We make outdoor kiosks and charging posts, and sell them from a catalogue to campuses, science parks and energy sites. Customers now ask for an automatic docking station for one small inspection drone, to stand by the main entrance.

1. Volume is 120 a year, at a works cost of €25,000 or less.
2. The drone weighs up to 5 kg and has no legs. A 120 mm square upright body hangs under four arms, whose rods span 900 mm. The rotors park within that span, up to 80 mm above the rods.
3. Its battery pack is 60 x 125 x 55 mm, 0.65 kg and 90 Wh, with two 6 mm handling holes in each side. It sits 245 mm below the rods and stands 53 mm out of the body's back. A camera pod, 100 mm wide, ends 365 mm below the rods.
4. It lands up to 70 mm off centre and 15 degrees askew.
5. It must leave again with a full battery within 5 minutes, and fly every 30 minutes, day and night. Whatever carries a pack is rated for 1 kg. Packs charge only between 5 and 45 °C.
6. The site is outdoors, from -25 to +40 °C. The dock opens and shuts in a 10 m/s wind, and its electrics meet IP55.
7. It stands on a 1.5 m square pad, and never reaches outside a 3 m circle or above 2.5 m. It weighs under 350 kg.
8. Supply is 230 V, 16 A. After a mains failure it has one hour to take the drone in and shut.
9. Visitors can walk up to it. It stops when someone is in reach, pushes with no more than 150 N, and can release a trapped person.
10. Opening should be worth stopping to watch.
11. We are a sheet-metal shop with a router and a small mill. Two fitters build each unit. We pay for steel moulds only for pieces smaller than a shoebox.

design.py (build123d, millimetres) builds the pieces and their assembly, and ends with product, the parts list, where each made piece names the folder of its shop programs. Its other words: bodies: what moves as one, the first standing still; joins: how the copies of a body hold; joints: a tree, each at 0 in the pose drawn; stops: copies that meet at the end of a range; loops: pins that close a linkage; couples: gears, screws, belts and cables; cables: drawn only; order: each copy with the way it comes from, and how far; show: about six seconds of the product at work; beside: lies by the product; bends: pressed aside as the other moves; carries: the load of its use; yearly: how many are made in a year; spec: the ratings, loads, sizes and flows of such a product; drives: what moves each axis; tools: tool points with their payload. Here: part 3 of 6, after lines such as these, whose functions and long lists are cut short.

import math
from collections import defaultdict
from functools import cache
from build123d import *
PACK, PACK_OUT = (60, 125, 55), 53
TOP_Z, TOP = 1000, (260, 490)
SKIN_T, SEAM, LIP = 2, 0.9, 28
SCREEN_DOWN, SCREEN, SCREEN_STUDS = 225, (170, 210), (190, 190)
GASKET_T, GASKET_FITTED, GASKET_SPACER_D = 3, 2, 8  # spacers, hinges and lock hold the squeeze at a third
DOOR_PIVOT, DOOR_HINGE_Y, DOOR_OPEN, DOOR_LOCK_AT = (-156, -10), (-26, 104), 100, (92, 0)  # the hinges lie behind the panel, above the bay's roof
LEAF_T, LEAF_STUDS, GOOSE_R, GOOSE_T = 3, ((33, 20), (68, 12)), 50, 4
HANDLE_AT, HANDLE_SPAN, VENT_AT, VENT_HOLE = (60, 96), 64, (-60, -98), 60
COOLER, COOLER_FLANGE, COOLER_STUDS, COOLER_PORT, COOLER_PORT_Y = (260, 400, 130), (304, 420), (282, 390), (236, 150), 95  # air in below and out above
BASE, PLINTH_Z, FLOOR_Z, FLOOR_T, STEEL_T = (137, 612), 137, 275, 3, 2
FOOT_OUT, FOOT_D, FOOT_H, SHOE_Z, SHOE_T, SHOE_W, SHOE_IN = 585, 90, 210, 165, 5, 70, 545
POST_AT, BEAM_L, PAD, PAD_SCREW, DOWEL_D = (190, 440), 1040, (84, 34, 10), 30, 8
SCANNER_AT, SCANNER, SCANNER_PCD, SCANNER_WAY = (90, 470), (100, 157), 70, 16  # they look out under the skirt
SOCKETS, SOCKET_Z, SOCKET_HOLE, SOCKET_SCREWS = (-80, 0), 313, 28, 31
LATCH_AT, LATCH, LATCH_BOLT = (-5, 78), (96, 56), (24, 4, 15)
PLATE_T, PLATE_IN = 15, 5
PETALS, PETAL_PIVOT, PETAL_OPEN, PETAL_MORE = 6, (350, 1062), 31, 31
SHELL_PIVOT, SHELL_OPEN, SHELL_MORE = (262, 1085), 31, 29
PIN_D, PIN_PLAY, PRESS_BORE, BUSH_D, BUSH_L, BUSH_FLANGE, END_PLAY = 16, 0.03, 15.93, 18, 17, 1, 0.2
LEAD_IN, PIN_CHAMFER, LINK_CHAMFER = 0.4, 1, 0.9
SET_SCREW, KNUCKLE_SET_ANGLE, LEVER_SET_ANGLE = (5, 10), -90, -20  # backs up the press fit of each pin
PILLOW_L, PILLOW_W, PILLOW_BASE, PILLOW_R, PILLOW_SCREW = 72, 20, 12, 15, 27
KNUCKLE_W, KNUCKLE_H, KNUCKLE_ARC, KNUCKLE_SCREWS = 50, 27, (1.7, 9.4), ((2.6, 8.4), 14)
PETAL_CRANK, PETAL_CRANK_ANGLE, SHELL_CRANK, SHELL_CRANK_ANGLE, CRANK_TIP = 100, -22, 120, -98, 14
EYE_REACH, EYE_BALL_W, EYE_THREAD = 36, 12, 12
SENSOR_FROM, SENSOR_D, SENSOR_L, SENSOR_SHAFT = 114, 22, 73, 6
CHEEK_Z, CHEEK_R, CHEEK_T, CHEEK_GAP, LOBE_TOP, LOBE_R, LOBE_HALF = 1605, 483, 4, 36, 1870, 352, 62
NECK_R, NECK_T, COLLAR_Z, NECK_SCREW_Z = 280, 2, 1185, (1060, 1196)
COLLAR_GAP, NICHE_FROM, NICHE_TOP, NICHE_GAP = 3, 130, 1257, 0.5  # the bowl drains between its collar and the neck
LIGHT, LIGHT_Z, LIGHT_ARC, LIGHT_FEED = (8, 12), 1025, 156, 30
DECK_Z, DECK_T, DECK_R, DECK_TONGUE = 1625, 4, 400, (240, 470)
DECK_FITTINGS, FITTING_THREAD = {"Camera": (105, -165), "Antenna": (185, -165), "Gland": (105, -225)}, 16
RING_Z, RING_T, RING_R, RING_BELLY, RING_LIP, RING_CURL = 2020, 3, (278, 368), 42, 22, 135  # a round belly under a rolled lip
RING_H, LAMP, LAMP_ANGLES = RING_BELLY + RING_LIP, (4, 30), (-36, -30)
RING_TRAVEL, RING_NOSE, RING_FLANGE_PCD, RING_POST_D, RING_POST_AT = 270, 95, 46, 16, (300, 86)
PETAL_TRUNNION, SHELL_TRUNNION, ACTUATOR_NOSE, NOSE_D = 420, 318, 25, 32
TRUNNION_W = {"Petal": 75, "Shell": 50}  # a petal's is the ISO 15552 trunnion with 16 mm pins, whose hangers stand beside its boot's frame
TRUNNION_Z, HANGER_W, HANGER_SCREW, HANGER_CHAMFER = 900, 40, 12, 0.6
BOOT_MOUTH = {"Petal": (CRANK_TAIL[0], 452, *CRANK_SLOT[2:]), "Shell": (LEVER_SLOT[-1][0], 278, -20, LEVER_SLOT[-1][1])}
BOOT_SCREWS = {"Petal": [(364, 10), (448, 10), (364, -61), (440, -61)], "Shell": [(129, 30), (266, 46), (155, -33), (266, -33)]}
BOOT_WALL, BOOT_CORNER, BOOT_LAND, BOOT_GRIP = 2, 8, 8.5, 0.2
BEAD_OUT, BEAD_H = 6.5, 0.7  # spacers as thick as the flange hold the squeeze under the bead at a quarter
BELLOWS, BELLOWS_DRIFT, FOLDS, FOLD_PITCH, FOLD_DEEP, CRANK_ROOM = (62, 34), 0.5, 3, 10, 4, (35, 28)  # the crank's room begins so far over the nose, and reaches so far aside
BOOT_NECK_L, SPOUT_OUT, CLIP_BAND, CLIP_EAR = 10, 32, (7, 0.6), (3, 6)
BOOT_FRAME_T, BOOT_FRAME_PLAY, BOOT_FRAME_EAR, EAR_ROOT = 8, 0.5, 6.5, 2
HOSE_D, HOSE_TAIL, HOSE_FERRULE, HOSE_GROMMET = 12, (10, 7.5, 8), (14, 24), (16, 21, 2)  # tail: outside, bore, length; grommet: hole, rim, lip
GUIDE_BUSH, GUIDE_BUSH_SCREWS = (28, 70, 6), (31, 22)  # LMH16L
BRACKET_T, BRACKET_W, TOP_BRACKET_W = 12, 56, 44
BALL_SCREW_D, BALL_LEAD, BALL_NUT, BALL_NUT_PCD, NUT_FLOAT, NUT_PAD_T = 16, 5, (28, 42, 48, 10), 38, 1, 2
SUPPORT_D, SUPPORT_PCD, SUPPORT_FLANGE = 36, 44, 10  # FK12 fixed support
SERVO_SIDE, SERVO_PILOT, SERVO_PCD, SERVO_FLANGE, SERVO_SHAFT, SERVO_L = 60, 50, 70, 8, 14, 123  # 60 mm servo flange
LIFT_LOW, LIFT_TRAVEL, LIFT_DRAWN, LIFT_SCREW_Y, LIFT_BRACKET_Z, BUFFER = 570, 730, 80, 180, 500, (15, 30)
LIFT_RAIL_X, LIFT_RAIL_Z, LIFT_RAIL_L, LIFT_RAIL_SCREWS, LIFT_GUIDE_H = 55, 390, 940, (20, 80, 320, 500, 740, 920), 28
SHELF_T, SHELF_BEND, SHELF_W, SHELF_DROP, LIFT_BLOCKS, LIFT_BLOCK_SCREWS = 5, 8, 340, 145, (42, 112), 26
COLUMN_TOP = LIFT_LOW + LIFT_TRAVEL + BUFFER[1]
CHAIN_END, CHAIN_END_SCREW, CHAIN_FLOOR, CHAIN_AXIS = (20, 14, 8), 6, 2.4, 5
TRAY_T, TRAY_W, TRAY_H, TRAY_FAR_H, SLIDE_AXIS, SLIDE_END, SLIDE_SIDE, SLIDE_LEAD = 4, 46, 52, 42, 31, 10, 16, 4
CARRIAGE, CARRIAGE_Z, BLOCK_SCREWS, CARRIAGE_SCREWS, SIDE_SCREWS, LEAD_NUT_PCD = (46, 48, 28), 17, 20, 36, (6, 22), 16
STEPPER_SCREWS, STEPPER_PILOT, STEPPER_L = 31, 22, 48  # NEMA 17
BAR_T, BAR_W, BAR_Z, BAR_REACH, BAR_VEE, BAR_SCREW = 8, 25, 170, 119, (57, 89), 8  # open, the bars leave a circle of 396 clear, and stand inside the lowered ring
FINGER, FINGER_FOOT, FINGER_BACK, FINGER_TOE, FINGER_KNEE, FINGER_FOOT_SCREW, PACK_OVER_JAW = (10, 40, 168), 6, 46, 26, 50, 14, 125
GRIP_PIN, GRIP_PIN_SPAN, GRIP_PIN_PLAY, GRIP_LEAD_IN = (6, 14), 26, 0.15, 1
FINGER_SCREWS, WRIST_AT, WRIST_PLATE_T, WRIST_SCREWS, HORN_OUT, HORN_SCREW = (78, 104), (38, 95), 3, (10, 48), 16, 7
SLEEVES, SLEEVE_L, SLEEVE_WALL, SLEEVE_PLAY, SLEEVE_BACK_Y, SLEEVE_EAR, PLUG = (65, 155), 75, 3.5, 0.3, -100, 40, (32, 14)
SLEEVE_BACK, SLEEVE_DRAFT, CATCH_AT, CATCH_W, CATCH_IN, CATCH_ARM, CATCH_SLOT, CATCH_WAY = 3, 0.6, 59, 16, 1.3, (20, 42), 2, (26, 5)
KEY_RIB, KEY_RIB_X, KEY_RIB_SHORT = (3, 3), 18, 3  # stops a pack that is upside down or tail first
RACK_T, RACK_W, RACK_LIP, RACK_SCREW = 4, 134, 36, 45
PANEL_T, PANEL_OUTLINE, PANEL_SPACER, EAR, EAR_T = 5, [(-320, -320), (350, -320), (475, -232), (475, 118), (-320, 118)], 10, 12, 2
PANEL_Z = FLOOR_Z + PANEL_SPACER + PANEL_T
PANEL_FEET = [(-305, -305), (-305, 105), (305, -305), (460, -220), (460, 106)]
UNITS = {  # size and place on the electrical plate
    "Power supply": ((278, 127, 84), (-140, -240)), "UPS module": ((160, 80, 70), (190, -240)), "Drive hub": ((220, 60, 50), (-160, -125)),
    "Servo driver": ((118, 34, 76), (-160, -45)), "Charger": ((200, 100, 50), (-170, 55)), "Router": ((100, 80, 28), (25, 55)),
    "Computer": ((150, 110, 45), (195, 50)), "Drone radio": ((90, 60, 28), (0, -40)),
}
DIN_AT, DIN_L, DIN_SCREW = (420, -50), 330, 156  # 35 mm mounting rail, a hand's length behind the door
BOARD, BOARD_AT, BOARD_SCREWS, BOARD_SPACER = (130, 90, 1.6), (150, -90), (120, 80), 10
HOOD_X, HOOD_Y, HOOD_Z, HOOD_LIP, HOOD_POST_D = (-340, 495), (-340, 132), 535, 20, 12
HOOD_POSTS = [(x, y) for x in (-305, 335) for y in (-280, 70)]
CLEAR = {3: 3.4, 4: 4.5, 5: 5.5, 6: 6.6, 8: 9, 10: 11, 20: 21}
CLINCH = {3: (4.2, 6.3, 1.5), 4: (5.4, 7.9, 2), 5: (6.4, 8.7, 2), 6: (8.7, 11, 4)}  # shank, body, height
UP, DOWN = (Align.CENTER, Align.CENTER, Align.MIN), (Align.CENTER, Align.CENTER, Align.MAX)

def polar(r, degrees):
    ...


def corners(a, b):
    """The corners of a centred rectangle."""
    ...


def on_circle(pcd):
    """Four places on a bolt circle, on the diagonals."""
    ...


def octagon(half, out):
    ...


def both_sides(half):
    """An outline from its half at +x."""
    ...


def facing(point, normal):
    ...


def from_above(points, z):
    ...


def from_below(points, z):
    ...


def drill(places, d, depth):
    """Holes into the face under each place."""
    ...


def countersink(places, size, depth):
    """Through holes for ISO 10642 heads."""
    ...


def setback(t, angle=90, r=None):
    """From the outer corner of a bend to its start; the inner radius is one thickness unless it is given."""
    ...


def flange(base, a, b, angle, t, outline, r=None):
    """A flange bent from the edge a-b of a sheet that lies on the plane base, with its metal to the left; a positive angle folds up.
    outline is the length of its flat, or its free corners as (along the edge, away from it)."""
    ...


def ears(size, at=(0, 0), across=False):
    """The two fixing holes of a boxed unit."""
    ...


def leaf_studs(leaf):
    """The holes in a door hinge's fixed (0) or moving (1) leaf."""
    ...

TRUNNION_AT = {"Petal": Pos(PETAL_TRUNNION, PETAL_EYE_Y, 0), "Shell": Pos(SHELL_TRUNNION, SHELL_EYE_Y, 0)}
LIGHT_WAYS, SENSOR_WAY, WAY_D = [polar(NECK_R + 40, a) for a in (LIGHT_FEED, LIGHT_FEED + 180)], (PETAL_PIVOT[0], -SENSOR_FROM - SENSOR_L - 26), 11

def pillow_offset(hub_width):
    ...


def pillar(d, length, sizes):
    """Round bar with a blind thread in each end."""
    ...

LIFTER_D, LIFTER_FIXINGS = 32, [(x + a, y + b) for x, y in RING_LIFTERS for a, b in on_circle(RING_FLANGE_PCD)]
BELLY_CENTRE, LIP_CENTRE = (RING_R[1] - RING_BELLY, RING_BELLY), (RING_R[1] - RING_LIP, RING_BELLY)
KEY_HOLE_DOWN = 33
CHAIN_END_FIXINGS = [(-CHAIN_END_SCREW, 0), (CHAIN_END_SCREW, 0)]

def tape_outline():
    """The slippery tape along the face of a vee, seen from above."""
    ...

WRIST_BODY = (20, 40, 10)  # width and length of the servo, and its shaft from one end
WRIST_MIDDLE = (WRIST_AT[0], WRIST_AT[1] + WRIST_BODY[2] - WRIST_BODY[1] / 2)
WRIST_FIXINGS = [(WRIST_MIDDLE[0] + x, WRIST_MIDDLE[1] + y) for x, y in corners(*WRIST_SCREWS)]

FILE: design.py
PANEL_UNIT_SCREWS = [p for size, at in UNITS.values() for p in ears(size, at)]
DIN_FIXINGS = [(DIN_AT[0], DIN_AT[1] + y) for y in (-DIN_SCREW, DIN_SCREW)]
BOARD_FIXINGS = [(BOARD_AT[0] + x, BOARD_AT[1] + y) for x, y in corners(*BOARD_SCREWS)]


@cache
def make_electrical_plate():
    with BuildPart() as plate:
        with BuildSketch() as outline:
            Polygon(*PANEL_OUTLINE, align=None)
            fillet(outline.vertices(), 10)
        extrude(amount=-PANEL_T)
        drill(from_above(PANEL_FEET, 0), CLEAR[4], PANEL_T)
        drill(from_above(HOOD_POSTS, 0), CLEAR[5], PANEL_T)
        drill(from_above([*PANEL_UNIT_SCREWS, *DIN_FIXINGS], 0), 4, PANEL_T)
        drill(from_above(BOARD_FIXINGS, 0), 3, PANEL_T)
    return plate.part

@cache
def make_hood():
    """Roofs the electrical plate: what drips from a wet drone runs off beyond its edges. Its underside is z = 0."""
    (left, right), front, back = HOOD_X, HOOD_Y[0] + setback(SKIN_T), HOOD_Y[1] - setback(SKIN_T)
    with BuildPart() as hood:
        with BuildSketch():
            Polygon((left, front), (right, front), (right, back), (left, back), align=None)
            with Locations(*HOOD_POSTS):
                Circle(CLEAR[5] / 2, mode=Mode.SUBTRACT)
        extrude(amount=SKIN_T)
        add(flange(Plane.XY, (left, front), (right, front), -90, SKIN_T, HOOD_LIP))
        add(flange(Plane.XY, (right, back), (left, back), -90, SKIN_T, HOOD_LIP))
    return hood.part


@cache
def make_hood_post():
    return pillar(HOOD_POST_D, HOOD_Z - PANEL_Z, (5, 5))


@cache
def make_control_board():
    with BuildPart() as board:
        with BuildSketch():
            Rectangle(*BOARD[:2])
            with GridLocations(*BOARD_SCREWS, 2, 2):
                Circle(1.6, mode=Mode.SUBTRACT)
        extrude(amount=BOARD[2])
    return board.part


# ---------------------------------------------------------------- bought: fasteners

CAP_HEAD = {3: (5.5, 2.5), 4: (7, 3), 5: (8.5, 4), 6: (10, 5), 8: (13, 6), 10: (16, 8)}  # head and key
BUTTON_HEAD, SMALL_KEY = {4: (7.6, 2.2), 5: (9.5, 2.75), 6: (10.5, 3.3)}, {3: 2, 4: 2.5, 5: 3, 6: 4, 8: 5}
FOOT_NUT, THIN_NUT, SENSOR_NUT, STUD_NUT = (20, 30, 18), (8, 13, 4), (10, 16, 5), (4, 7, 3.2)  # thread, flats, height
WASHERS, WIDE_WASHER, SPRING_WASHER = {4: (9, 4.3, 0.8), 5: (10, 5.3, 1), 6: (12, 6.4, 1.6)}, (15, 5.3, 1.2), (5.6, 3.1, 1)  # outside, bore, thickness
LIMITER_D, LIMITER_FLANGE, PANEL_NUT, FITTING_NUT = 8, (14, COLLAR_GAP - 0.1), (22, 27, 5), (FITTING_THREAD, 22, 5)


def stepped(*steps, mode=Mode.ADD):
    """Cylinders on the z axis of the piece being built, each as (diameter, from, to)."""
    for d, low, high in steps:
        with Locations((0, 0, low)):
            Cylinder(d / 2, high - low, align=UP, mode=mode)


def block(size, low, high, at=(0, 0), corner=0, mode=Mode.ADD):
    """A prism in the piece being built."""
    outline = Wire.make_polygon([(at[0] + x * size[0] / 2, at[1] + y * size[1] / 2, low) for x, y in ((-1, -1), (1, -1), (1, 1), (-1, 1))])
    face = Face(outline)
    extrude(face.fillet_2d(corner, face.vertices()) if corner else face, high - low, dir=(0, 0, 1), mode=mode)


def hexagon(flats, z=0):
    with BuildSketch(Plane.XY.offset(z)) as outline:
        RegularPolygon(flats / 2, 6, major_radius=False)
    return outline.sketch


@cache
def make_cap_screw(size, length):
    head, key = CAP_HEAD[size]
    with BuildPart() as screw:
        stepped((head, 0, size), (size, -length, 0))
        extrude(hexagon(key, size), -size / 2, mode=Mode.SUBTRACT)
    return screw.part


@cache
def make_button_screw(size, length):
    head, height = BUTTON_HEAD[size]
    with BuildPart() as screw:
        with BuildSketch(Plane.XZ):
            with BuildLine():
                Polyline((0.4 * size, height), (0, height), (0, -length), (size / 2, -length), (size / 2, 0), (head / 2, 0), (head / 2, height / 6))
                RadiusArc((head / 2, height / 6), (0.4 * size, height), -size)
            make_face()
        revolve(axis=Axis.Z)
        extrude(hexagon(SMALL_KEY[size], height), -0.6 * height, mode=Mode.SUBTRACT)
    return screw.part


@cache
def make_flat_screw(size, length):
    with BuildPart() as screw:
        Cone(size / 2, 1.12 * size, 0.62 * size, align=DOWN)
        stepped((size, -length, 0))
        extrude(hexagon(SMALL_KEY[size]), -0.4 * size, mode=Mode.SUBTRACT)
    return screw.part


@cache
def make_set_screw():
    size, length = SET_SCREW
    with BuildPart() as screw:
        stepped((size, -length, 0))
        extrude(hexagon(size / 2), -0.6 * size, mode=Mode.SUBTRACT)
    return screw.part


@cache
def make_nut(size, flats, height):
    with BuildPart() as nut:
        extrude(hexagon(flats), height)
        stepped((size, 0, height), mode=Mode.SUBTRACT)
    return nut.part


@cache
def make_clinch_nut(size):
    shank, body, height = CLINCH[size]
    with BuildPart() as nut:
        stepped((shank, -0.9, 0), (body, 0, height))
        stepped((size, -1, height), mode=Mode.SUBTRACT)
    return nut.part


@cache
def make_tube(outside, bore, length):
    """Spacers, washers and bearing rings."""
    with BuildPart() as tube:
        stepped((outside, 0, length))
        stepped((bore, 0, length), mode=Mode.SUBTRACT)
    return tube.part


@cache
def make_stud():
    with BuildPart() as stud:
        stepped((STUD_NUT[0], 0, 10))
    return stud.part


@cache
def make_dowel(d, length):
    with BuildPart() as dowel:
        stepped((d, 0, length))
        chamfer(dowel.edges().filter_by(GeomType.CIRCLE), d / 10)
    return dowel.part


@cache
def make_diamond_pin():
    """Its head bears along y only, so its distance from the round dowel may stray."""
    with BuildPart() as pin:
        add(make_dowel(DOWEL_D, 2 * PAD[2]))
        with BuildSketch(Plane.XY.offset(PAD[2])):
            Circle(DOWEL_D)
            Polygon((DOWEL_D / 3, 0), (0, 0.8 * DOWEL_D), (-DOWEL_D / 3, 0), (0, -0.8 * DOWEL_D), align=None, mode=Mode.SUBTRACT)
        extrude(amount=PAD[2], mode=Mode.SUBTRACT)
    return pin.part


@cache
def make_stiff_nut():
    """M5 with a nylon insert."""
    with BuildPart() as nut:
        extrude(hexagon(8), 4.7)
        stepped((7, 4.7, 6.2))
        stepped((5, 0, 6.2), mode=Mode.SUBTRACT)
    return nut.part


@cache
def make_collar_sleeve():
    """Takes a screw's force through a cheek; its flange keeps the collar off the neck."""
    with BuildPart() as sleeve:
        stepped((LIMITER_FLANGE[0], 0, LIMITER_FLANGE[1]), (LIMITER_D, 0, COLLAR_GAP + CHEEK_T))
        stepped((WIDE_WASHER[1], 0, COLLAR_GAP + CHEEK_T), mode=Mode.SUBTRACT)
    return sleeve.part


@cache
def make_bush(bore, outside, length):
    """Polymer bearing; its flange stands on z = 0."""
    with BuildPart() as bush:
        stepped((outside + 0.03, -length, 0), (outside + 5, 0, BUSH_FLANGE))
        stepped((bore + 0.05, -length, BUSH_FLANGE), mode=Mode.SUBTRACT)
    return bush.part


@cache
def make_buffer(d, height, stud):
    with BuildPart() as buffer:
        stepped((d, 0, height), (stud, -stud - 1, 0))
    return buffer.part


# ---------------------------------------------------------------- bought: what shows outside

FOOT_PAD_H, FOOT_CONE, FOOT_HEX, ANCHOR_OUT = 8, (32, 18), (24, 42), 62
SOCKET_FLANGE, SOCKET_H, SOCKET_BACK, PLUG_D, PLUG_L, PLUG_ON = (42, 3), 16, 20, 36, 62, 8
MAINS_THREAD, MAINS_INSERT, MAINS_PINS = 30, 22, [(0, 6), (-5, -3), (5, -3)]
NETWORK_THREAD, RJ45, NOSE_L = 32, (12, 8), 10  # another thread and another insert, so that the mains plug can't go in
SCREEN_T, SCREEN_DEEP, HANDLE, HANDLE_R, HANDLE_LEDGE = 3, 35, (14, 100, 13), 11, (46, 3)
VENT_D, VENT_T, VENT_DEEP, VENT_WALL, VENT_SLOTS = 66, 1.5, 12, 1.5, (34, 46, 50, 46, 34)
STOP_D, STOP_THREAD, STOP_BACK = 32, 22, 42


@cache
def make_foot():
    with BuildPart() as foot:
        with BuildSketch():
            Circle(FOOT_D / 2)
            SlotCenterPoint((0, -ANCHOR_OUT / 2), (0, -ANCHOR_OUT), 30)
            with Locations((0, -ANCHOR_OUT)):
                Circle(6.75, mode=Mode.SUBTRACT)  # M12 ground anchor
        extrude(amount=FOOT_PAD_H / 2)
        stepped((FOOT_D - 2, 1, FOOT_PAD_H), (FOOT_NUT[0], 1, FOOT_H))
        with Locations((0, 0, FOOT_PAD_H)):
            Cone(FOOT_D / 2 - 3, FOOT_CONE[0] / 2, FOOT_CONE[1], align=UP)
        extrude(hexagon(FOOT_HEX[0], FOOT_PAD_H), FOOT_HEX[1] - FOOT_PAD_H)
    return foot.part


def flange_socket(thread_d):
    """A socket's shell, in the piece being built."""
    block((SOCKET_FLANGE[0],) * 2, 0, SOCKET_FLANGE[1], corner=6)
    stepped((SOCKET_HOLE - 1, -SOCKET_BACK, 0), (thread_d, 0, SOCKET_H))
    drill(from_above(corners(SOCKET_SCREWS, SOCKET_SCREWS), SOCKET_FLANGE[1]), CLEAR[3], SOCKET_FLANGE[1])


@cache
def make_socket():
    with BuildPart() as socket:
        flange_socket(MAINS_THREAD)
        drill([Pos(0, 0, SOCKET_H)], MAINS_INSERT + 0.3, NOSE_L + 0.5)
        with Locations(*MAINS_PINS):
            stepped((3, 0, SOCKET_H - 2))
    return socket.part


@cache
def make_network_socket():
    with BuildPart() as socket:
        flange_socket(NETWORK_THREAD)
        block((RJ45[0] + 0.3, RJ45[1] + 0.3), SOCKET_H - NOSE_L - 0.5, SOCKET_H, mode=Mode.SUBTRACT)
    return socket.part


def plug_shell(thread_d):
    """A plug's shell, in the piece being built; its coupling ring begins at z = 0."""
    stepped((PLUG_D, 0, 22), (PLUG_D - 8, 22, 44), (PLUG_D - 16, 44, PLUG_L))
    extrude(hexagon(PLUG_D - 10, 44), 10)
    with PolarLocations(PLUG_D / 2 + 1, 12):
        Cylinder(2, 22, align=UP, mode=Mode.SUBTRACT)
    stepped((thread_d, 0, PLUG_ON), mode=Mode.SUBTRACT)


@cache
def make_plug():
    with BuildPart() as plug:
        plug_shell(MAINS_THREAD)
        stepped((MAINS_INSERT, PLUG_ON - NOSE_L, PLUG_ON))
        drill(from_below(MAINS_PINS, PLUG_ON - NOSE_L), 3.05, NOSE_L)
    return plug.part


@cache
def make_network_plug():
    with BuildPart() as plug:
        plug_shell(NETWORK_THREAD)
        block(RJ45, PLUG_ON - NOSE_L, PLUG_ON)
    return plug.part


@cache
def make_dust_cap(thread_d):
    with BuildPart() as cap:
        stepped((PLUG_D + 4, -7, 7))
        stepped((thread_d, -4, 7), mode=Mode.SUBTRACT)
        with Locations((0, PLUG_D / 2 + 3, 0)):
            Box(8, 6, 6)
    return cap.part


@cache
def make_cap_seal():
    with BuildPart() as seal:
        stepped((MAINS_THREAD - 0.2, -4, 3))
    return seal.part


@cache
def make_latch():
    """Flush paddle latch; two barbs hold it in the cover's window."""
    width, height = LATCH[0] - 0.4, LATCH[1] - 0.4
    with BuildPart() as latch:
        block((width + 14, height + 14), 0, 2, corner=6)
        block((width, height), -9, 0, corner=4)
        with BuildSketch(Plane.XZ):
            Polygon(*both_sides([(width / 2, -8), (width / 2 + 0.8, -STEEL_T)]), align=None)
        extrude(amount=10, both=True)
        block((width - 8, height - 8), -6, 2, corner=3, mode=Mode.SUBTRACT)
        block((width / 2, height - 12), -6, 1.5, at=(width / 4 - 6, 0), corner=2)
        block((LATCH_BOLT[0] + 0.1, 8), -9, LATCH_BOLT[1] - 8.9, at=(0, height / 2), mode=Mode.SUBTRACT)
    return latch.part


@cache
def make_latch_bolt():
    """Its bevel rides over the keeper when the cover is pushed shut."""
    # Its spring and its link to the paddle are left out
    (width, t, reach), edge = LATCH_BOLT, LATCH[1] / 2
    with BuildPart() as bolt:
        with BuildSketch(Plane.YZ):
            Polygon((edge - 4.2, -9), (edge + reach - 7, -9), (edge + reach, t - 9.5), (edge + reach, t - 9), (edge - 4.2, t - 9), align=None)
        extrude(amount=width / 2, both=True)
    return bolt.part


@cache
def make_screen():
    """Fitted from behind; its glass lies flush with the skin."""
    with BuildPart() as screen:
        block(SCREEN, -SCREEN_DEEP, 0, corner=8)
        block((SCREEN[0] + 36, SCREEN[1] + 20), -SKIN_T - SCREEN_T, -SKIN_T, corner=8)
        drill(from_above(corners(*SCREEN_STUDS), -SKIN_T), CLEAR[4], SCREEN_T)
    return screen.part


@cache
def make_handle():
    """A low pull; the fingers hook under its ledge from the hinges' side."""
    width, length, height = HANDLE
    with BuildPart() as handle:
        block((width, length), 0, height)
        fillet(handle.edges().filter_by(Axis.X).group_by(Axis.Z)[-1], HANDLE_R)
        block((width, HANDLE_LEDGE[0]), 0, height - HANDLE_LEDGE[1], at=(HANDLE_LEDGE[1] - width / 2, 0), corner=3, mode=Mode.SUBTRACT)
        drill(from_below([(0, -HANDLE_SPAN / 2), (0, HANDLE_SPAN / 2)], 0), 5, 10)
    return handle.part


@cache
def make_vent():
    """Its thin flange lies on the door; two barbs hold it in the hole."""
    # Its filter mat is left out
    d = VENT_HOLE - 0.4
    with BuildPart() as vent:
        stepped((VENT_D, 0, VENT_T), (d, -VENT_DEEP, 0))
        with BuildSketch(Plane.XZ):
            Polygon(*both_sides([(d / 2 - 0.3, -8), (d / 2 + 0.6, -SKIN_T)]), align=None)
        extrude(amount=3, both=True)
        stepped((d - 2 * VENT_WALL, -VENT_DEEP, 0), mode=Mode.SUBTRACT)
        for k, length in enumerate(VENT_SLOTS):
            block((length, 3), 0, VENT_T, at=(0, 9 * (k - len(VENT_SLOTS) // 2)), mode=Mode.SUBTRACT)
    return vent.part


@cache
def make_stop_button():
    with BuildPart() as button:
        stepped((STOP_THREAD, -14, 0), (STOP_THREAD - 3, -STOP_BACK, 0), (28, 0, 3), (18, 3, 8), (STOP_D, 8, 16))
        fillet(button.edges().sort_by(Axis.Z)[-1], 5)
    return button.part


@cache
def make_panel_button():
    """The release button, and the sounder beside it."""
    with BuildPart() as button:
        stepped((STOP_THREAD, -14, 0), (STOP_THREAD - 3, -STOP_BACK, 0), (28, 0, 3), (20, 3, 5))
    return button.part


KNUCKLE_D, KNUCKLE_L, LEAF_PIN_D, LEAF_EDGE, LEAF_STOP = 10, 16, 5, 6, 14
UNDER_PANEL, UNDER_DOOR = -DOOR_PIVOT[1] - SKIN_T, GASKET_FITTED - DOOR_PIVOT[1]  # from the hinge's axis


def on_shank(along, aside):
    """A point beside the shank of a shut hinge's goose neck."""
    return Vector(along, aside).rotate(Axis.Z, -DOOR_OPEN)


@cache
def make_fixed_leaf():
    """Lies behind the panel, with the hinge's axis on y. It has the outer knuckles, the pin, and a stop for each end of the swing."""
    (out, aside), back = LEAF_STUDS[0], -KNUCKLE_D - 2
    with BuildPart() as leaf:
        block((out + LEAF_EDGE - back, 2 * (aside + LEAF_EDGE)), UNDER_PANEL - LEAF_T, UNDER_PANEL, at=((out + LEAF_EDGE + back) / 2, 0), corner=3)
        block((KNUCKLE_D, 2 * KNUCKLE_L), 0, UNDER_PANEL)
        block((LEAF_EDGE, KNUCKLE_L), GOOSE_T / 2, UNDER_PANEL, at=(LEAF_STOP, 0))
        with BuildSketch(Plane.XZ):
            toe = on_shank(LEAF_STOP, -GOOSE_T / 2)
            Polygon((back, UNDER_PANEL), (back, toe.Y), toe, on_shank(0, -GOOSE_T / 2), (0, UNDER_PANEL), align=None)
        extrude(amount=KNUCKLE_L / 2, dir=(0, 1, 0), both=True)
        with Locations(Rot(90, 0, 0)):
            Cylinder(KNUCKLE_D / 2, 2 * KNUCKLE_L)
            Cylinder(KNUCKLE_D / 2 + 0.8, KNUCKLE_L + 0.2, mode=Mode.SUBTRACT)
            Cylinder(LEAF_PIN_D / 2, 2 * KNUCKLE_L)
        drill(from_above(leaf_studs(0), UNDER_PANEL), CLEAR[4], LEAF_T)
    return leaf.part


@cache
def make_moving_leaf():
    """A goose neck that reaches round the edge of the panel's opening to the door's back."""
    (out, aside), inner, outer = LEAF_STUDS[1], GOOSE_R - GOOSE_T / 2, GOOSE_R + GOOSE_T / 2
    with BuildPart() as leaf:
        with BuildSketch(Plane.XZ):
            Circle(outer)
            Circle(inner, mode=Mode.SUBTRACT)
            Polygon((0, 0), on_shank(2 * outer, 0), (2 * outer, -2 * outer), (2 * outer, UNDER_DOOR - 1), (inner / 2, UNDER_DOOR - 1), align=None, mode=Mode.INTERSECT)
            Rectangle(outer, GOOSE_T, rotation=-DOOR_OPEN, align=(Align.MIN, Align.CENTER))
            Circle(KNUCKLE_D / 2)
            Circle(LEAF_PIN_D / 2 + 0.03, mode=Mode.SUBTRACT)
        extrude(amount=KNUCKLE_L / 2, dir=(0, 1, 0), both=True)
        block((out + LEAF_EDGE - inner, 2 * (aside + LEAF_EDGE)), UNDER_DOOR - LEAF_T, UNDER_DOOR, at=((out + LEAF_EDGE + inner) / 2, 0), corner=3)
        drill(from_above(leaf_studs(1), UNDER_DOOR), CLEAR[4], LEAF_T)
    return leaf.part


LOCK_L, LOCK_HEAD, LOCK_SPINDLE, LOCK_SQUARE, LOCK_LUG, CAM, CAM_RAMP = 16, 3, 12, 8, (3, 8.5), (16, 3, 32), (2, 6)


@cache
def make_door_lock():
    """Quarter-turn lock; the underside of its head is z = 0. A lug on the spindle runs in a quadrant of it."""
    width, reach = LOCK_LUG
    with BuildPart() as lock:
        stepped((PANEL_NUT[0], -LOCK_L, 0), (28, 0, LOCK_HEAD))
        stepped((LOCK_SPINDLE + 0.06, -LOCK_L, LOCK_HEAD), mode=Mode.SUBTRACT)
        with BuildSketch(Plane.XY.offset(-8)):
            Circle(reach + 0.5)
            with Locations((-width / 2, -width / 2)):
                Rectangle(2 * reach, 2 * reach, align=(Align.MIN, Align.MIN), mode=Mode.INTERSECT)
        extrude(amount=4, mode=Mode.SUBTRACT)
    return lock.part


@cache
def make_lock_spindle():
    """Takes an 8 mm square key."""
    width, reach = LOCK_LUG
    with BuildPart() as spindle:
        stepped((LOCK_SPINDLE, -LOCK_L - 0.2, LOCK_HEAD))
        block((reach, width), -7.9, -4.1, at=(reach / 2, 0))
        block((LOCK_SQUARE, LOCK_SQUARE), -LOCK_L - CAM[1], -LOCK_L)
        block((LOCK_SQUARE, LOCK_SQUARE), -3, LOCK_HEAD, mode=Mode.SUBTRACT)
        drill(from_below([(0, 0)], -LOCK_L - CAM[1]), 5, 9)
    return spindle.part


@cache
def make_lock_cam():
    """Its pad is ramped at the sides and the tip; it goes behind the panel and draws the door onto the gasket."""
    (width, t, reach), top, pad = CAM, -LOCK_L - 0.2, -2 * SKIN_T - GASKET_FITTED
    rise, run = CAM_RAMP
    with BuildPart() as cam:
        block((reach + width / 2, width), top - t, top, at=((reach - width / 2) / 2, 0))
        with BuildSketch(Plane.YZ.offset(reach - width)):
            Polygon(*both_sides([(width / 2, top), (width / 2, pad - rise), (width / 2 - run, pad)]), align=None)
        extrude(amount=width, dir=(1, 0, 0))
        split(bisect_by=Plane((reach - run, 0, pad), z_dir=(rise, 0, run)), keep=Keep.BOTTOM)
        block((LOCK_SQUARE + 0.1, LOCK_SQUARE + 0.1), top - t, top, mode=Mode.SUBTRACT)
    return cam.part


@cache
def make_scanner():
    """Hangs under z = 0; its window lies lowest."""
    d, height = SCANNER
    with BuildPart() as scanner:
        stepped((d, 30 - height, 0), (d - 24, -height, 0))
        drill(from_above(on_circle(SCANNER_PCD), 0), 5, 10)
    return scanner.part


FITTING_L, FITTINGS = 14, {"Camera": (30, 30), "Antenna": (50, 45), "Gland": (22, 22)}  # diameter and height
GLAND_BORE = 6.2


@cache
def make_fitting(d, height, bore=0):
    """Stands on the deck, with an M16 neck through it."""
    with BuildPart() as fitting:
        stepped((FITTING_THREAD, -FITTING_L, 0), (d, 0, height))
        fillet(fitting.edges().sort_by(Axis.Z)[-1], d / 5)
        if bore:
            stepped((bore, -FITTING_L, height), mode=Mode.SUBTRACT)
    return fitting.part


@cache
def make_ring_lamp():
    """Lies on the ring's lip."""
    t, arc = LAMP
    with BuildPart() as lamp:
        with BuildSketch(Plane.XZ.rotated((0, 0, LAMP_ANGLES[0]))):
            with Locations(LIP_CENTRE):
                Circle(RING_LIP + t)
                Circle(RING_LIP, mode=Mode.SUBTRACT)
                Polygon((0, 0), polar(2 * RING_LIP, 0), polar(2 * RING_LIP, arc), align=None, mode=Mode.INTERSECT)
        revolve(axis=Axis.Z, revolution_arc=LAMP_ANGLES[1] - LAMP_ANGLES[0])
    return lamp.part


@cache
def make_light_strip():
    with BuildPart() as strip:
        with BuildSketch(Plane.XZ.rotated((0, 0, 90 - LIGHT_ARC / 2))):
            with Locations((NECK_R, 0)):
                Rectangle(*LIGHT, align=(Align.MIN, Align.MIN))
        revolve(axis=Axis.Z, revolution_arc=LIGHT_ARC)
    return strip.part


@cache
def make_encoder_case():
    """Its threaded neck points along -z."""
    with BuildPart() as case:
        stepped((SENSOR_NUT[0], -9, 0), (SENSOR_D, 0, 26), (SENSOR_D - 3, 26, 34), (SENSOR_D, 34, SENSOR_L - 12), (SENSOR_D - 8, SENSOR_L - 12, SENSOR_L))
        stepped((SENSOR_SHAFT + 0.06, -9, 20), mode=Mode.SUBTRACT)
    return case.part


@cache
def make_encoder_shaft():
    with BuildPart() as shaft:
        stepped((SENSOR_SHAFT, pillow_offset(KNUCKLE_W) + PILLOW_W / 2 - 14 - SENSOR_FROM, 19.9))
    return shaft.part


# ---------------------------------------------------------------- bought: actuators and the lift's drive

EYE_D, EYE_W, EYE_BALL_D, EYE_SHANK = 24, 9, 16, 11.6
SUPPORT_TOP, SUPPORT_PILOT_L, JOURNAL_D, COUPLING_D, COUPLING_L, MOTOR_SHAFT_L = BRACKET_T + SUPPORT_FLANGE, 17, 10, 30, 30, 30
MOTOR_SOCKET = (SERVO_SIDE / 2 + 14, 0, 30 - SERVO_L)
LONG_SCREW_L, BEARING = COLUMN_TOP - LIFT_BRACKET_Z - SUPPORT_TOP, (10, 22, 6)
LIFT_RAIL, LIFT_BLOCK, LIFT_RAIL_SEAT = 15, (34, 61.4, 4.3), 9.7  # HGR15 and HGH15CA
ACTUATOR_SIDE, ACTUATOR_ROD, ACTUATOR_MOTOR_L, PISTON, GLAND_L, GEAR_L = 40, 16, 110, 20, 20, 50
LIFTER_ROD, LIFTER_FLANGE, LIFTER_MOTOR_L, LIFTER_SOCKET = 14, (58, 8), 90, (LIFTER_D / 2 + 6, 0, -50)
LIFTER_NOSE = DECK_T + RING_NOSE


def crank_pin(kind, opening):
    """Where a petal's or a shell's crank pin lies, from the trunnion of its actuator."""
    if kind == "Petal":
        return Vector(*PETAL_PIVOT) + Vector(*polar(PETAL_CRANK, PETAL_CRANK_ANGLE + PETAL_OPEN - opening)) - Vector(PETAL_TRUNNION, TRUNNION_Z)
    return Vector(*SHELL_PIVOT) + Vector(*polar(SHELL_CRANK, SHELL_CRANK_ANGLE - opening)) - Vector(SHELL_TRUNNION, TRUNNION_Z)


OPENINGS = {"Petal": (0, PETAL_OPEN, PETAL_OPEN + PETAL_MORE), "Shell": (0, SHELL_OPEN, SHELL_OPEN + SHELL_MORE)}  # shut, drawn, wide
REACH = {kind: [crank_pin(kind, a).length for a in angles] for kind, angles in OPENINGS.items()}
ACTUATOR_TAIL = {kind: ACTUATOR_NOSE - GLAND_L - PISTON - GEAR_L - max(reach) + min(reach) for kind, reach in REACH.items()}


def actuator_lean(kind):
    pin = crank_pin(kind, OPENINGS[kind][1])
    return Rot(0, math.degrees(math.atan2(pin.X, pin.Y)), 0)


def rod_way(nose, rod_d, stroke):
    """The bore of an actuator, in the piece being built; its ends stop the rod's guide."""
    stepped((rod_d + 0.06, nose - GLAND_L, nose), (rod_d + 6.06, nose - GLAND_L - PISTON - stroke, nose - GLAND_L), mode=Mode.SUBTRACT)


@cache
def make_actuator(kind):
    """Swings on its trunnions, which lie along y; the motor lies beside the tube."""
    tail, side, width = ACTUATOR_TAIL[kind], ACTUATOR_SIDE, TRUNNION_W[kind]
    with BuildPart() as case:
        block((side, side), tail, 0, corner=6)
        block((side, width), -14, 14, corner=3)
        stepped((NOSE_D, 0, ACTUATOR_NOSE))
        Cylinder((PIN_D - PIN_PLAY) / 2, width + 2 * PILLOW_W, rotation=(90, 0, 0))
        chamfer(case.edges().filter_by(GeomType.CIRCLE).filter_by(lambda e: abs(e.center().Y) > width / 2 + 1), PIN_CHAMFER)
        block((2 * side, side), tail, tail + GEAR_L / 2, at=(-side / 2, 0), corner=6)
        with Locations((-side, 0, 0)):
            stepped((side - 2, tail, tail + ACTUATOR_MOTOR_L), (14, tail - 10, tail))
        rod_way(ACTUATOR_NOSE, ACTUATOR_ROD, max(REACH[kind]) - min(REACH[kind]))
    return case.part


@cache
def make_actuator_rod(kind):
    """The origin is its shoulder, under the M8 stud."""
    length = max(REACH[kind]) - EYE_REACH - THIN_NUT[2] - ACTUATOR_NOSE + GLAND_L
    with BuildPart() as rod:
        stepped((8, 0, THIN_NUT[2] + EYE_THREAD), (ACTUATOR_ROD, -length, 0), (ACTUATOR_ROD + 6, -length - PISTON, -length))
    return rod.part


@cache
def make_ring_lifter():
    """The top of its flange is z = 0; the motor lies in line, at the bottom."""
    with BuildPart() as case:
        stepped((LIFTER_D, LIFTER_NOSE - GLAND_L - PISTON - RING_TRAVEL - LIFTER_MOTOR_L, LIFTER_NOSE), (LIFTER_FLANGE[0], -LIFTER_FLANGE[1], 0))
        with Locations(LIFTER_SOCKET):
            Box(12, 16, 24, align=(Align.MAX, Align.CENTER, Align.CENTER))
        rod_way(LIFTER_NOSE, LIFTER_ROD, RING_TRAVEL)
        drill(from_above(on_circle(RING_FLANGE_PCD), 0), 5, LIFTER_FLANGE[1])
    return case.part


@cache
def make_ring_lifter_rod():
    length = RING_Z - DECK_Z - RING_NOSE + GLAND_L
    with BuildPart() as rod:
        stepped((LIFTER_ROD, -length, 0), (LIFTER_ROD + 6, -length - PISTON, -length))
        drill([Pos()], 6, 16)
    return rod.part


@cache
def make_rod_end():
    """The eye's bore lies along y, and the shank points down."""
    with BuildPart() as eye:
        Cylinder(EYE_D / 2, EYE_W, rotation=(90, 0, 0))
        stepped((EYE_W - 1, -EYE_D / 2 - 4, 0), (EYE_SHANK, -EYE_REACH, -EYE_D / 2 - 3))
        Sphere(EYE_BALL_D / 2 + 0.04, rotation=(90, 0, 0), mode=Mode.SUBTRACT)
        stepped((8, -EYE_REACH, EYE_THREAD + 5 - EYE_REACH), mode=Mode.SUBTRACT)
    return eye.part


@cache
def make_rod_end_ball():
    with BuildPart() as ball:
        Sphere(EYE_BALL_D / 2, rotation=(90, 0, 0))
        Box(EYE_D, EYE_BALL_W, EYE_D, mode=Mode.INTERSECT)
        Cylinder(4.05, EYE_BALL_W, rotation=(90, 0, 0), mode=Mode.SUBTRACT)
    return ball.part


@cache
def make_guide_bush():
    """Polymer lined, in the sizes of an LMH16L; the top of its flange is z = 0."""
    d, length, t = GUIDE_BUSH
    with BuildPart() as bush:
        stepped((48, -t, 0))
        Box(48, 34, 2 * t, mode=Mode.INTERSECT)
        stepped((d, -t, length - t))
        stepped((RING_POST_D + 0.1, -t, length), mode=Mode.SUBTRACT)
        drill(from_above(corners(*GUIDE_BUSH_SCREWS), 0), CLEAR[4], t)
    return bush.part


@cache
def make_ball_screw():
    """Drawn, like its support, from the underside of the plate that carries it."""
    with BuildPart() as screw:
        stepped((JOURNAL_D, 0.5 - KEY_HOLE_DOWN, 0), (12, -12, SUPPORT_TOP + 1), (BALL_SCREW_D, SUPPORT_TOP + 0.1, SUPPORT_TOP + LONG_SCREW_L))
        stepped((JOURNAL_D + 0.01, SUPPORT_TOP, SUPPORT_TOP + LONG_SCREW_L + BEARING[2] + 2))
        stepped((20, BRACKET_T - SUPPORT_PILOT_L - 7, BRACKET_T - SUPPORT_PILOT_L - 0.1))
    return screw.part


@cache
def make_screw_support():
    with BuildPart() as support:
        stepped((54, BRACKET_T, SUPPORT_TOP))
        Box(44, 44, 60, mode=Mode.INTERSECT)
        stepped((SUPPORT_D, BRACKET_T - SUPPORT_PILOT_L, BRACKET_T))
        stepped((12.06, -SUPPORT_TOP, SUPPORT_TOP), mode=Mode.SUBTRACT)
        drill(from_above(on_circle(SUPPORT_PCD), SUPPORT_TOP), CLEAR[4], SUPPORT_FLANGE)
    return support.part


@cache
def make_ball_nut():
    """The top of its flange is z = 0."""
    d, length, flange_d, t = BALL_NUT
    with BuildPart() as nut:
        stepped((flange_d, -t, 0))
        Box(flange_d - 8, flange_d, 2 * t, mode=Mode.INTERSECT)
        stepped((d, -t, length - t))
        stepped((BALL_SCREW_D + 0.08, -t, length), mode=Mode.SUBTRACT)
        drill(from_above(on_circle(BALL_NUT_PCD), 0), CLEAR[5], t)
    return nut.part


@cache
def make_coupling():
    # Its slits and two clamp screws are left out
    with BuildPart() as coupling:
        Cylinder(COUPLING_D / 2, COUPLING_L)
        stepped((JOURNAL_D, 0, COUPLING_L), (SERVO_SHAFT, -COUPLING_L, 0), mode=Mode.SUBTRACT)
    return coupling.part


@cache
def make_servo_stator():
    """Housing with windings, brake and encoder; one socket takes the hybrid cable."""
    with BuildPart() as stator:
        block((SERVO_SIDE, SERVO_SIDE), -SERVO_FLANGE, 0, corner=5)
        stepped((SERVO_PILOT, 0, 3))
        drill(from_above(on_circle(SERVO_PCD), 0), CLEAR[5], SERVO_FLANGE)
        with BuildSketch(Plane.XY.offset(-SERVO_L)):
            Polygon(*octagon(11, SERVO_SIDE / 2), align=None)
        extrude(amount=SERVO_L - SERVO_FLANGE, dir=(0, 0, 1))
        block((16, 20), MOTOR_SOCKET[2], MOTOR_SOCKET[2] + 24, at=(MOTOR_SOCKET[0] - 7, 0))
        stepped((SERVO_SHAFT + 0.06, 20 - SERVO_L, 3), (31, -64, -14), mode=Mode.SUBTRACT)
    return stator.part


@cache
def make_servo_rotor():
    with BuildPart() as rotor:
        stepped((SERVO_SHAFT, 20.1 - SERVO_L, MOTOR_SHAFT_L), (30, -63.9, -14.1))
    return rotor.part


@cache
def make_lift_rail():
    # Of the holes at 60 pitch only those that take a screw are drawn
    with BuildPart() as rail:
        block((LIFT_RAIL, LIFT_RAIL_L), 0, LIFT_RAIL, at=(0, LIFT_RAIL_L / 2))
        for side in (-1, 1):
            block((3, LIFT_RAIL_L), 6, 9, at=(side * LIFT_RAIL / 2, LIFT_RAIL_L / 2), mode=Mode.SUBTRACT)
        drill(from_above([(0, y) for y in LIFT_RAIL_SCREWS], LIFT_RAIL), CLEAR[4], LIFT_RAIL)
        drill(from_above([(0, y) for y in LIFT_RAIL_SCREWS], LIFT_RAIL), 7.5, LIFT_RAIL - LIFT_RAIL_SEAT)
    return rail.part


@cache
def make_lift_block():
    with BuildPart() as runner:
        block(LIFT_BLOCK[:2], LIFT_BLOCK[2], LIFT_GUIDE_H)
        block((LIFT_RAIL + 0.06, LIFT_BLOCK[1]), 0, LIFT_RAIL + 0.03, mode=Mode.SUBTRACT)
        for side in (-1, 1):
            block((2.9, LIFT_BLOCK[1]), 6.03, 8.97, at=(side * LIFT_RAIL / 2, 0))
        drill(from_above(corners(LIFT_BLOCK_SCREWS, LIFT_BLOCK_SCREWS), LIFT_GUIDE_H), 4, 5)
    return runner.part


# ---------------------------------------------------------------- boots under the slots

BOOT_NECKS = ((0, NOSE_D - BOOT_GRIP), (SPOUT_OUT, HOSE_TAIL[0] - BOOT_GRIP))  # collar and spout, each as (place, bore)
CLIP_SEAT = Pos(0, 0, 0.5 - BOOT_NECK_L)


def nose_face(kind):
    """The end of an actuator's nose, from the middle of the hinge plate's underside; x points down its slope, and y toward the crank."""
    return TRUNNION_AT[kind] * Pos(0, 0, TRUNNION_Z - TOP_Z) * actuator_lean(kind) * Pos(0, 0, ACTUATOR_NOSE) * Rot(0, 0, 180 * (kind == "Shell"))


def boot_mouth(kind, more, z=0):
    near, far, left, right = BOOT_MOUTH[kind]
    with BuildSketch(Plane.XY.offset(z)) as mouth:
        with Locations(((near + far) / 2, (left + right) / 2)):
            RectangleRounded(far - near + 2 * more, right - left + 2 * more, BOOT_CORNER + more, rotation=180 * (kind == "Shell"))
    return mouth.sketch

def boot_body(kind, more):
    """The room in a boot, or with a wall more its outside: bellows round the rod, a funnel round the crank, and a throat in the frame."""
    nose, (length, width), (crank_up, crank_side) = Plane(nose_face(kind)), BELLOWS, CRANK_ROOM
    middle = SPOUT_OUT + HOSE_TAIL[0] / 2 + 1 - length / 2
    rings = [(k * FOLD_PITCH / 2, width / 2, width / 2 - 1, more - k % 2 * FOLD_DEEP) for k in range(2 * FOLDS)]
    sections = []
    for up, side, corner, out in (*rings, (crank_up - more / 4, crank_side, BOOT_CORNER, more)):
        with BuildSketch(nose.offset(up)) as section:
            with Locations((middle - BELLOWS_DRIFT * up, (side - width / 2) / 2)):
                RectangleRounded(length + 2 * out, side + width / 2 + 2 * out, corner + out)
        sections.append(section.sketch)
    sections += [boot_mouth(kind, more, z) for z in (-GASKET_FITTED - BOOT_FRAME_T - more / 4, 0)]
    with BuildPart() as body:
        loft(sections, ruled=True)  # the folds' edges are rounded in the mould
        if more:
            extrude(sections[0], -more)
    return body.part


def slot_boot(kind):
    """EPDM of 50 Shore A. Its flange stays on the plate, and its bellows let the floor swing with the actuator."""
    with BuildPart() as rubber:
        add(boot_body(kind, BOOT_WALL))
        extrude(boot_mouth(kind, BOOT_LAND), GASKET_FITTED, dir=(0, 0, -1))
        extrude(boot_mouth(kind, BEAD_OUT + BEAD_H) - boot_mouth(kind, BEAD_OUT - BEAD_H), BEAD_H, dir=(0, 0, 1))
        chamfer(rubber.edges().group_by(Axis.Z)[-1], BEAD_H / 2)
        for x, bore in BOOT_NECKS:
            with Locations(nose_face(kind) * Pos(x, 0)):
                stepped((bore + 2 * BOOT_WALL, -BOOT_NECK_L, -BOOT_WALL / 2))
                stepped((bore, -BOOT_NECK_L, 0), mode=Mode.SUBTRACT)
        add(boot_body(kind, 0), mode=Mode.SUBTRACT)
    return rubber.part


@cache
def make_petal_boot():
    return slot_boot("Petal")


@cache
def make_shell_boot():
    return slot_boot("Shell")


def clamp_frame(kind):
    """Presses a boot's bead to the hinge plate; its top is z = 0."""
    with BuildPart() as frame:
        with BuildSketch():
            add(boot_mouth(kind, BOOT_LAND + BOOT_FRAME_PLAY))
            with Locations(*BOOT_SCREWS[kind]):
                Circle(BOOT_FRAME_EAR)
            offset(amount=EAR_ROOT)
            offset(amount=-EAR_ROOT)
            add(boot_mouth(kind, BOOT_WALL + BOOT_FRAME_PLAY), mode=Mode.SUBTRACT)
        extrude(amount=BOOT_FRAME_T, dir=(0, 0, -1))
        drill(from_above(BOOT_SCREWS[kind], 0), CLEAR[4], BOOT_FRAME_T)
    return frame.part


@cache
def make_petal_boot_frame():
    return clamp_frame("Petal")


@cache
def make_shell_boot_frame():
    return clamp_frame("Shell")


@cache
def make_ear_clip(spigot):
    """Closed on a neck of a boot, whose wall it squeezes by 15%."""
    (width, t), bore = CLIP_BAND, spigot + 2 * 0.85 * BOOT_WALL
    with BuildPart() as clip:
        stepped((bore + 2 * t, 0, width))
        block((bore / 2 + CLIP_EAR[0], CLIP_EAR[1]), 0, width, at=(bore / 4 + CLIP_EAR[0] / 2, 0), corner=1)
        stepped((bore, 0, width), mode=Mode.SUBTRACT)
    return clip.part


@cache
def make_hose_tail():
    """The top of its ferrule is z = 0."""
    (d, bore, length), (ferrule, ferrule_l) = HOSE_TAIL, HOSE_FERRULE
    with BuildPart() as tail:
        stepped((d, 0, length), (ferrule, -ferrule_l, 0))
        chamfer(tail.edges().sort_by(Axis.Z)[-1], LEAD_IN)
        stepped((bore, -ferrule_l, length), mode=Mode.SUBTRACT)
    return tail.part


@cache
def make_hose_grommet():
    hole, rim, lip = HOSE_GROMMET
    with BuildPart() as grommet:
        stepped((rim, 0, lip), (hole, -FLOOR_T, 0), (hole + 1.5, -FLOOR_T - lip, -FLOOR_T))
        chamfer(grommet.edges().sort_by(Axis.Z)[0], lip / 2)
        stepped((HOSE_D, -FLOOR_T - lip, lip), mode=Mode.SUBTRACT)
    return grommet.part


# ---------------------------------------------------------------- bought: slides and gripper

SLIDE_RAIL, SLIDE_BLOCK, SLIDE_RAIL_SEAT = (12, 8), (45.4, 27, 3), 3.5  # MGN12 and MGN12H
STEPPER_SIDE, LEAD_D, LEAD_INSIDE, LEAD_NUT, BUMPER_D = 42, 8, 24, (10.2, 11.5, 22, 3.5), 8
SWITCH_L, SWITCH_GAP, STEPPER_SOCKET = 18, 3, (0, STEPPER_SIDE / 2 + 5, 7 - STEPPER_L)
WRIST_TAB, WRIST_BACK = 2.5, 26


@cache
def make_bar_tape():
    """Lies in a rebate along the face of a centring bar."""
    with BuildPart() as tape:
        with BuildSketch():
            Polygon(*tape_outline(), align=None)
        extrude(amount=BAR_T, dir=(0, 0, 1))
    return tape.part


@cache
def make_slide_rail(half, screws):
    # Of the holes at 25 pitch only those that take a screw are drawn
    length = 2 * (half - TRAY_T - 2)
    with BuildPart() as rail:
        block((length, SLIDE_RAIL[0]), 0, SLIDE_RAIL[1])
        for side in (-1, 1):
            block((length, 2), 4.5, 6.5, at=(0, side * SLIDE_RAIL[0] / 2), mode=Mode.SUBTRACT)
        drill(from_above([(x, 0) for x in screws], SLIDE_RAIL[1]), CLEAR[3], SLIDE_RAIL[1])
        drill(from_above([(x, 0) for x in screws], SLIDE_RAIL[1]), 6, SLIDE_RAIL[1] - SLIDE_RAIL_SEAT)
    return rail.part


@cache
def make_slide_block():
    top = CARRIAGE_Z - TRAY_T
    with BuildPart() as runner:
        block(SLIDE_BLOCK[:2], SLIDE_BLOCK[2], top)
        block((SLIDE_BLOCK[0], SLIDE_RAIL[0] + 0.06), 0, SLIDE_RAIL[1] + 0.03, mode=Mode.SUBTRACT)
        for side in (-1, 1):
            block((SLIDE_BLOCK[0], 1.9), 4.53, 6.47, at=(0, side * SLIDE_RAIL[0] / 2))
        drill(from_above(corners(BLOCK_SCREWS, BLOCK_SCREWS), top), 3, 3.5)
    return runner.part


@cache
def make_stepper():
    """NEMA 17 with its encoder and driver on the back."""
    with BuildPart() as stepper:
        with BuildSketch():
            Polygon(*octagon(STEPPER_SIDE / 2 - 4, STEPPER_SIDE / 2), align=None)
        extrude(amount=STEPPER_L, dir=(0, 0, -1))
        stepped((STEPPER_PILOT, 0, 2))
        block((22, 2 * STEPPER_SOCKET[1]), STEPPER_SOCKET[2] - 5, STEPPER_SOCKET[2] + 5)
        stepped((LEAD_D + 0.06, -LEAD_INSIDE - 0.1, 2), mode=Mode.SUBTRACT)
        drill(from_above(corners(STEPPER_SCREWS, STEPPER_SCREWS), 0), 3, 4.5)
    return stepper.part


@cache
def make_lead_screw(half):
    with BuildPart() as screw:
        stepped((LEAD_D, -LEAD_INSIDE, 2 * (half + TRAY_T)))
    return screw.part


@cache
def make_lead_nut():
    d, length, flange_d, t = LEAD_NUT
    with BuildPart() as nut:
        stepped((flange_d, -t, 0), (d, 0, length))
        stepped((LEAD_D + 0.08, -t, length), mode=Mode.SUBTRACT)
        drill(from_above([(0, side * LEAD_NUT_PCD / 2) for side in (-1, 1)], 0), CLEAR[3], t)
    return nut.part


@cache
def make_home_switch():
    with BuildPart() as switch:
        stepped((8, -SWITCH_L, 0))
    return switch.part


@cache
def make_chain_end():
    """End link of an energy chain; the cable lies in it along x."""
    length, width, height = CHAIN_END
    with BuildPart() as link:
        block((length, width), 0, height)
        block((length, width - 4), CHAIN_FLOOR, height, mode=Mode.SUBTRACT)
        countersink(from_above(CHAIN_END_FIXINGS, CHAIN_FLOOR), 3, CHAIN_FLOOR)
    return link.part


@cache
def make_wrist_case():
    """The underside of its tabs is z = 0, and its shaft is the z axis."""
    middle = (0, WRIST_MIDDLE[1] - WRIST_AT[1])
    with BuildPart() as case:
        block(WRIST_BODY[:2], -WRIST_BACK, HORN_OUT - 6, at=middle)
        block((WRIST_BODY[0] - 2, WRIST_SCREWS[1] + 7), 0, WRIST_TAB, at=middle)
        stepped((6.06, 0, HORN_OUT), mode=Mode.SUBTRACT)
        drill(from_above([(x - WRIST_AT[0], y - WRIST_AT[1]) for x, y in WRIST_FIXINGS], WRIST_TAB), CLEAR[3], WRIST_TAB)
    return case.part


@cache
def make_wrist_horn():
    with BuildPart() as horn:
        stepped((6, 0.1, HORN_OUT), (20, HORN_OUT - 5, HORN_OUT))
        drill(from_above([(0, -HORN_SCREW), (0, HORN_SCREW)], HORN_OUT), 3, 5)
    return horn.part


BLADE, BLADE_X, BLADE_IN, GRIP_FROM_END = (2, 8), (-12, -6, 0, 6, 12), 8, 28  # plus, data, thermistor, clock, minus
GRIP_AT = SLEEVE_BACK + PACK[1] - GRIP_FROM_END


@cache
def make_pack():
    """Drawn as it lies in a sleeve: a notch below for the catch, a groove above for the key rib, and two holes each side for the fingers."""
    with BuildPart() as pack:
        block((PACK[0], PACK[2]), SLEEVE_BACK, SLEEVE_BACK + PACK[1], corner=3)
        chamfer(pack.edges().group_by(Axis.Z)[0], 1.5)
        block((CATCH_W + 2, 5), CATCH_AT - 2, CATCH_AT + 6, at=(0, -PACK[2] / 2), mode=Mode.SUBTRACT)
        block((KEY_RIB[0] + 1, 2 * KEY_RIB[1] + 0.4), 0, SLEEVE_L + 3, at=(KEY_RIB_X, PACK[2] / 2), mode=Mode.SUBTRACT)
        for x in BLADE_X:
            block((BLADE[0], BLADE[1] + 1), 0, SLEEVE_BACK + BLADE_IN + 0.5, at=(x, 0), mode=Mode.SUBTRACT)
        holes = [facing((side * PACK[0] / 2, 0, GRIP_AT + along * GRIP_PIN_SPAN / 2), (side, 0, 0)) for side in (-1, 1) for along in (-1, 1)]
        bore = GRIP_PIN[0] + 2 * GRIP_PIN_PLAY
        drill(holes, bore, GRIP_PIN[1] - FINGER[0] + 1)
        with Locations(*holes):
            Cone(bore / 2 - 0.5, bore / 2 + GRIP_LEAD_IN, GRIP_LEAD_IN + 0.5, align=DOWN, mode=Mode.SUBTRACT)
    return pack.part


@cache
def make_blade_socket():
    with BuildPart() as socket:
        block(PLUG, -RACK_T - 4, SLEEVE_BACK)
        for x in BLADE_X:
            block(BLADE, -RACK_T, SLEEVE_BACK, at=(x, 0), mode=Mode.SUBTRACT)
    return socket.part


@cache
def make_contact_blade():
    with BuildPart() as blade:
        block(BLADE, -RACK_T, SLEEVE_BACK + BLADE_IN)
    return blade.part


# ---------------------------------------------------------------- bought: electrics

TERMINAL, DIN, MODULE = (10, 8), (35, 27, 7.5, 1), (90, 70)
MODULES = {  # width, place on the rail
    "Converter": (40, -122), "Terminal block": (60, -70), "Battery switch": (36, -20), "Breaker": (36, 18), "Surge arrester": (36, 56), "Contactor": (45, 98), "Safety relay": (22.5, 134),
}


@cache
def make_boxed_unit(size):
    """A case with a fixing ear at each end and a row of keyed sockets on top."""
    length, width, height = size
    with BuildPart() as unit:
        block((length, width), 0, height, corner=3)
        block((length + 2 * EAR, min(width - 8, 40)), 0, EAR_T)
        block((length - 20, TERMINAL[0] + 6), height, height + TERMINAL[1])
        drill(from_above(ears(size), EAR_T), CLEAR[4], EAR_T)
    return unit.part


COOLER_SOCKET = (0, -80, COOLER[2] + TERMINAL[1])


@cache
def make_cooler():
    """Hangs by its flange on the inside of a panel; z points into the cabinet."""
    with BuildPart() as cooler:
        block(COOLER_FLANGE, 0, EAR_T, corner=8)
        block(COOLER[:2], 0, COOLER[2], corner=4)
        block((40, TERMINAL[0] + 6), COOLER[2], COOLER_SOCKET[2], at=COOLER_SOCKET[:2])
        for side in (-1, 1):
            block(COOLER_PORT, 0, 10, at=(0, side * COOLER_PORT_Y), corner=8, mode=Mode.SUBTRACT)
        drill(from_above(corners(*COOLER_STUDS), EAR_T), CLEAR[4], EAR_T)
    return cooler.part


GROMMET_BORE, LUG_BARREL = 6.2, (-17, 0, 2)


@cache
def make_grommet():
    with BuildPart() as grommet:
        stepped((WAY_D + 0.1, -PLATE_T, 0), (WAY_D + 5, 0, 2))
        stepped((GROMMET_BORE, -PLATE_T, 2), mode=Mode.SUBTRACT)
    return grommet.part


@cache
def make_din_rail():
    over, base, height, t = DIN
    with BuildPart() as rail:
        with BuildSketch(Plane.YZ):
            Polygon(*both_sides([(base / 2, 0), (base / 2, height - t), (over / 2, height - t), (over / 2, height), (base / 2 - t, height), (base / 2 - t, t)]), align=None)
        extrude(amount=DIN_L / 2, both=True)
        drill(from_above([(-DIN_SCREW, 0), (DIN_SCREW, 0)], t), CLEAR[4], t)
    return rail.part


@cache
def make_module(width):
    """Clips over the lips of the rail."""
    over, _, height, t = DIN
    with BuildPart() as module:
        block((width, MODULE[0]), 3, 45)
        block((width, MODULE[0] / 2), 45, MODULE[1])
        with BuildSketch(Plane.YZ):
            Polygon(*both_sides([(over / 2 + 1, 3), (over / 2 - 0.6, height - t), (over / 2 + 0.1, height - t), (over / 2 + 0.1, height)]), align=None)
        extrude(amount=width, both=True, mode=Mode.SUBTRACT)
    return module.part


@cache
def make_standoff():
    with BuildPart() as standoff:
        extrude(hexagon(5.5), BOARD_SPACER)
        stepped((3, -5, 0))
        stepped((3, BOARD_SPACER - 6, BOARD_SPACER), mode=Mode.SUBTRACT)
    return standoff.part


@cache
def make_earth_lug():
    with BuildPart() as lug:
        stepped((9, 0, 1))
        block((8, 5), 0, 1, at=(-4, 0))
        block((11, 5), 0, 2 * LUG_BARREL[2], at=(LUG_BARREL[0] + 5.5, 0))
        stepped((CLEAR[4], 0, 4), mode=Mode.SUBTRACT)
    return lug.part


# ---------------------------------------------------------------- where each copy sits, what moves, and the order of work

AT, BODIES = defaultdict(list), defaultdict(list, frame=[])
ORDER, JOINS, JOINTS, STOPS, LOOPS, COUPLES, DRIVES = [], [], [], [], [], [], []
STEPPER_FACES, LUGS = {}, {}
X, Y, Z, BACK = (1, 0, 0), (0, 1, 0), (0, 0, 1), (0, 0, -1)
HERE, FLIP, UPRIGHT = Pos(), Rot(180, 0, 0), Rot(90, 0, 0)


def point(at, *local):
    return list((at * Pos(*local)).position)


def heading(at, local=Z):
    return [round(v, 10) + 0 for v in (at * Pos(local)).position - at.position]


def place(name, places, body="frame"):
    """Enters copies of a piece on a body, and gives their names."""
    names = [f"{name}-{len(AT[name]) + k + 1}" for k in range(len(places))]
    AT[name] += places
    BODIES[body] += names
    return names


def put(steps, names, way=Z, travel=100):
    steps.append({"put": names, "from": list(way), "travel": travel})


def fit(steps, name, places, body="frame", way=Z, travel=45, beyond=()):
    """Copies that each come in from one side of their own frame, one step for each direction; beyond is the rest of a crooked way out."""
    names, ways = place(name, places, body), defaultdict(list)
    for copy, at in zip(names, places):
        ways[tuple(heading(at, way))].append(copy)
    for toward, copies in ways.items():
        steps.append({"put": copies, **({"path": [[travel * v for v in toward], *beyond]} if beyond else {"from": list(toward), "travel": travel})})
    return names


def screws(steps, kind, size, length, places, body="frame", beyond=()):
    """Those that pass through or next to plastics carry a dry nylon patch, since liquid locker crazes PC and ASA.
    Those of the door, the skins and the earth lugs go in dry; the others get medium thread locker."""
    return fit(steps, f"{kind} screw M{size}x{length}", places, body, travel=length + 0.5, beyond=beyond)
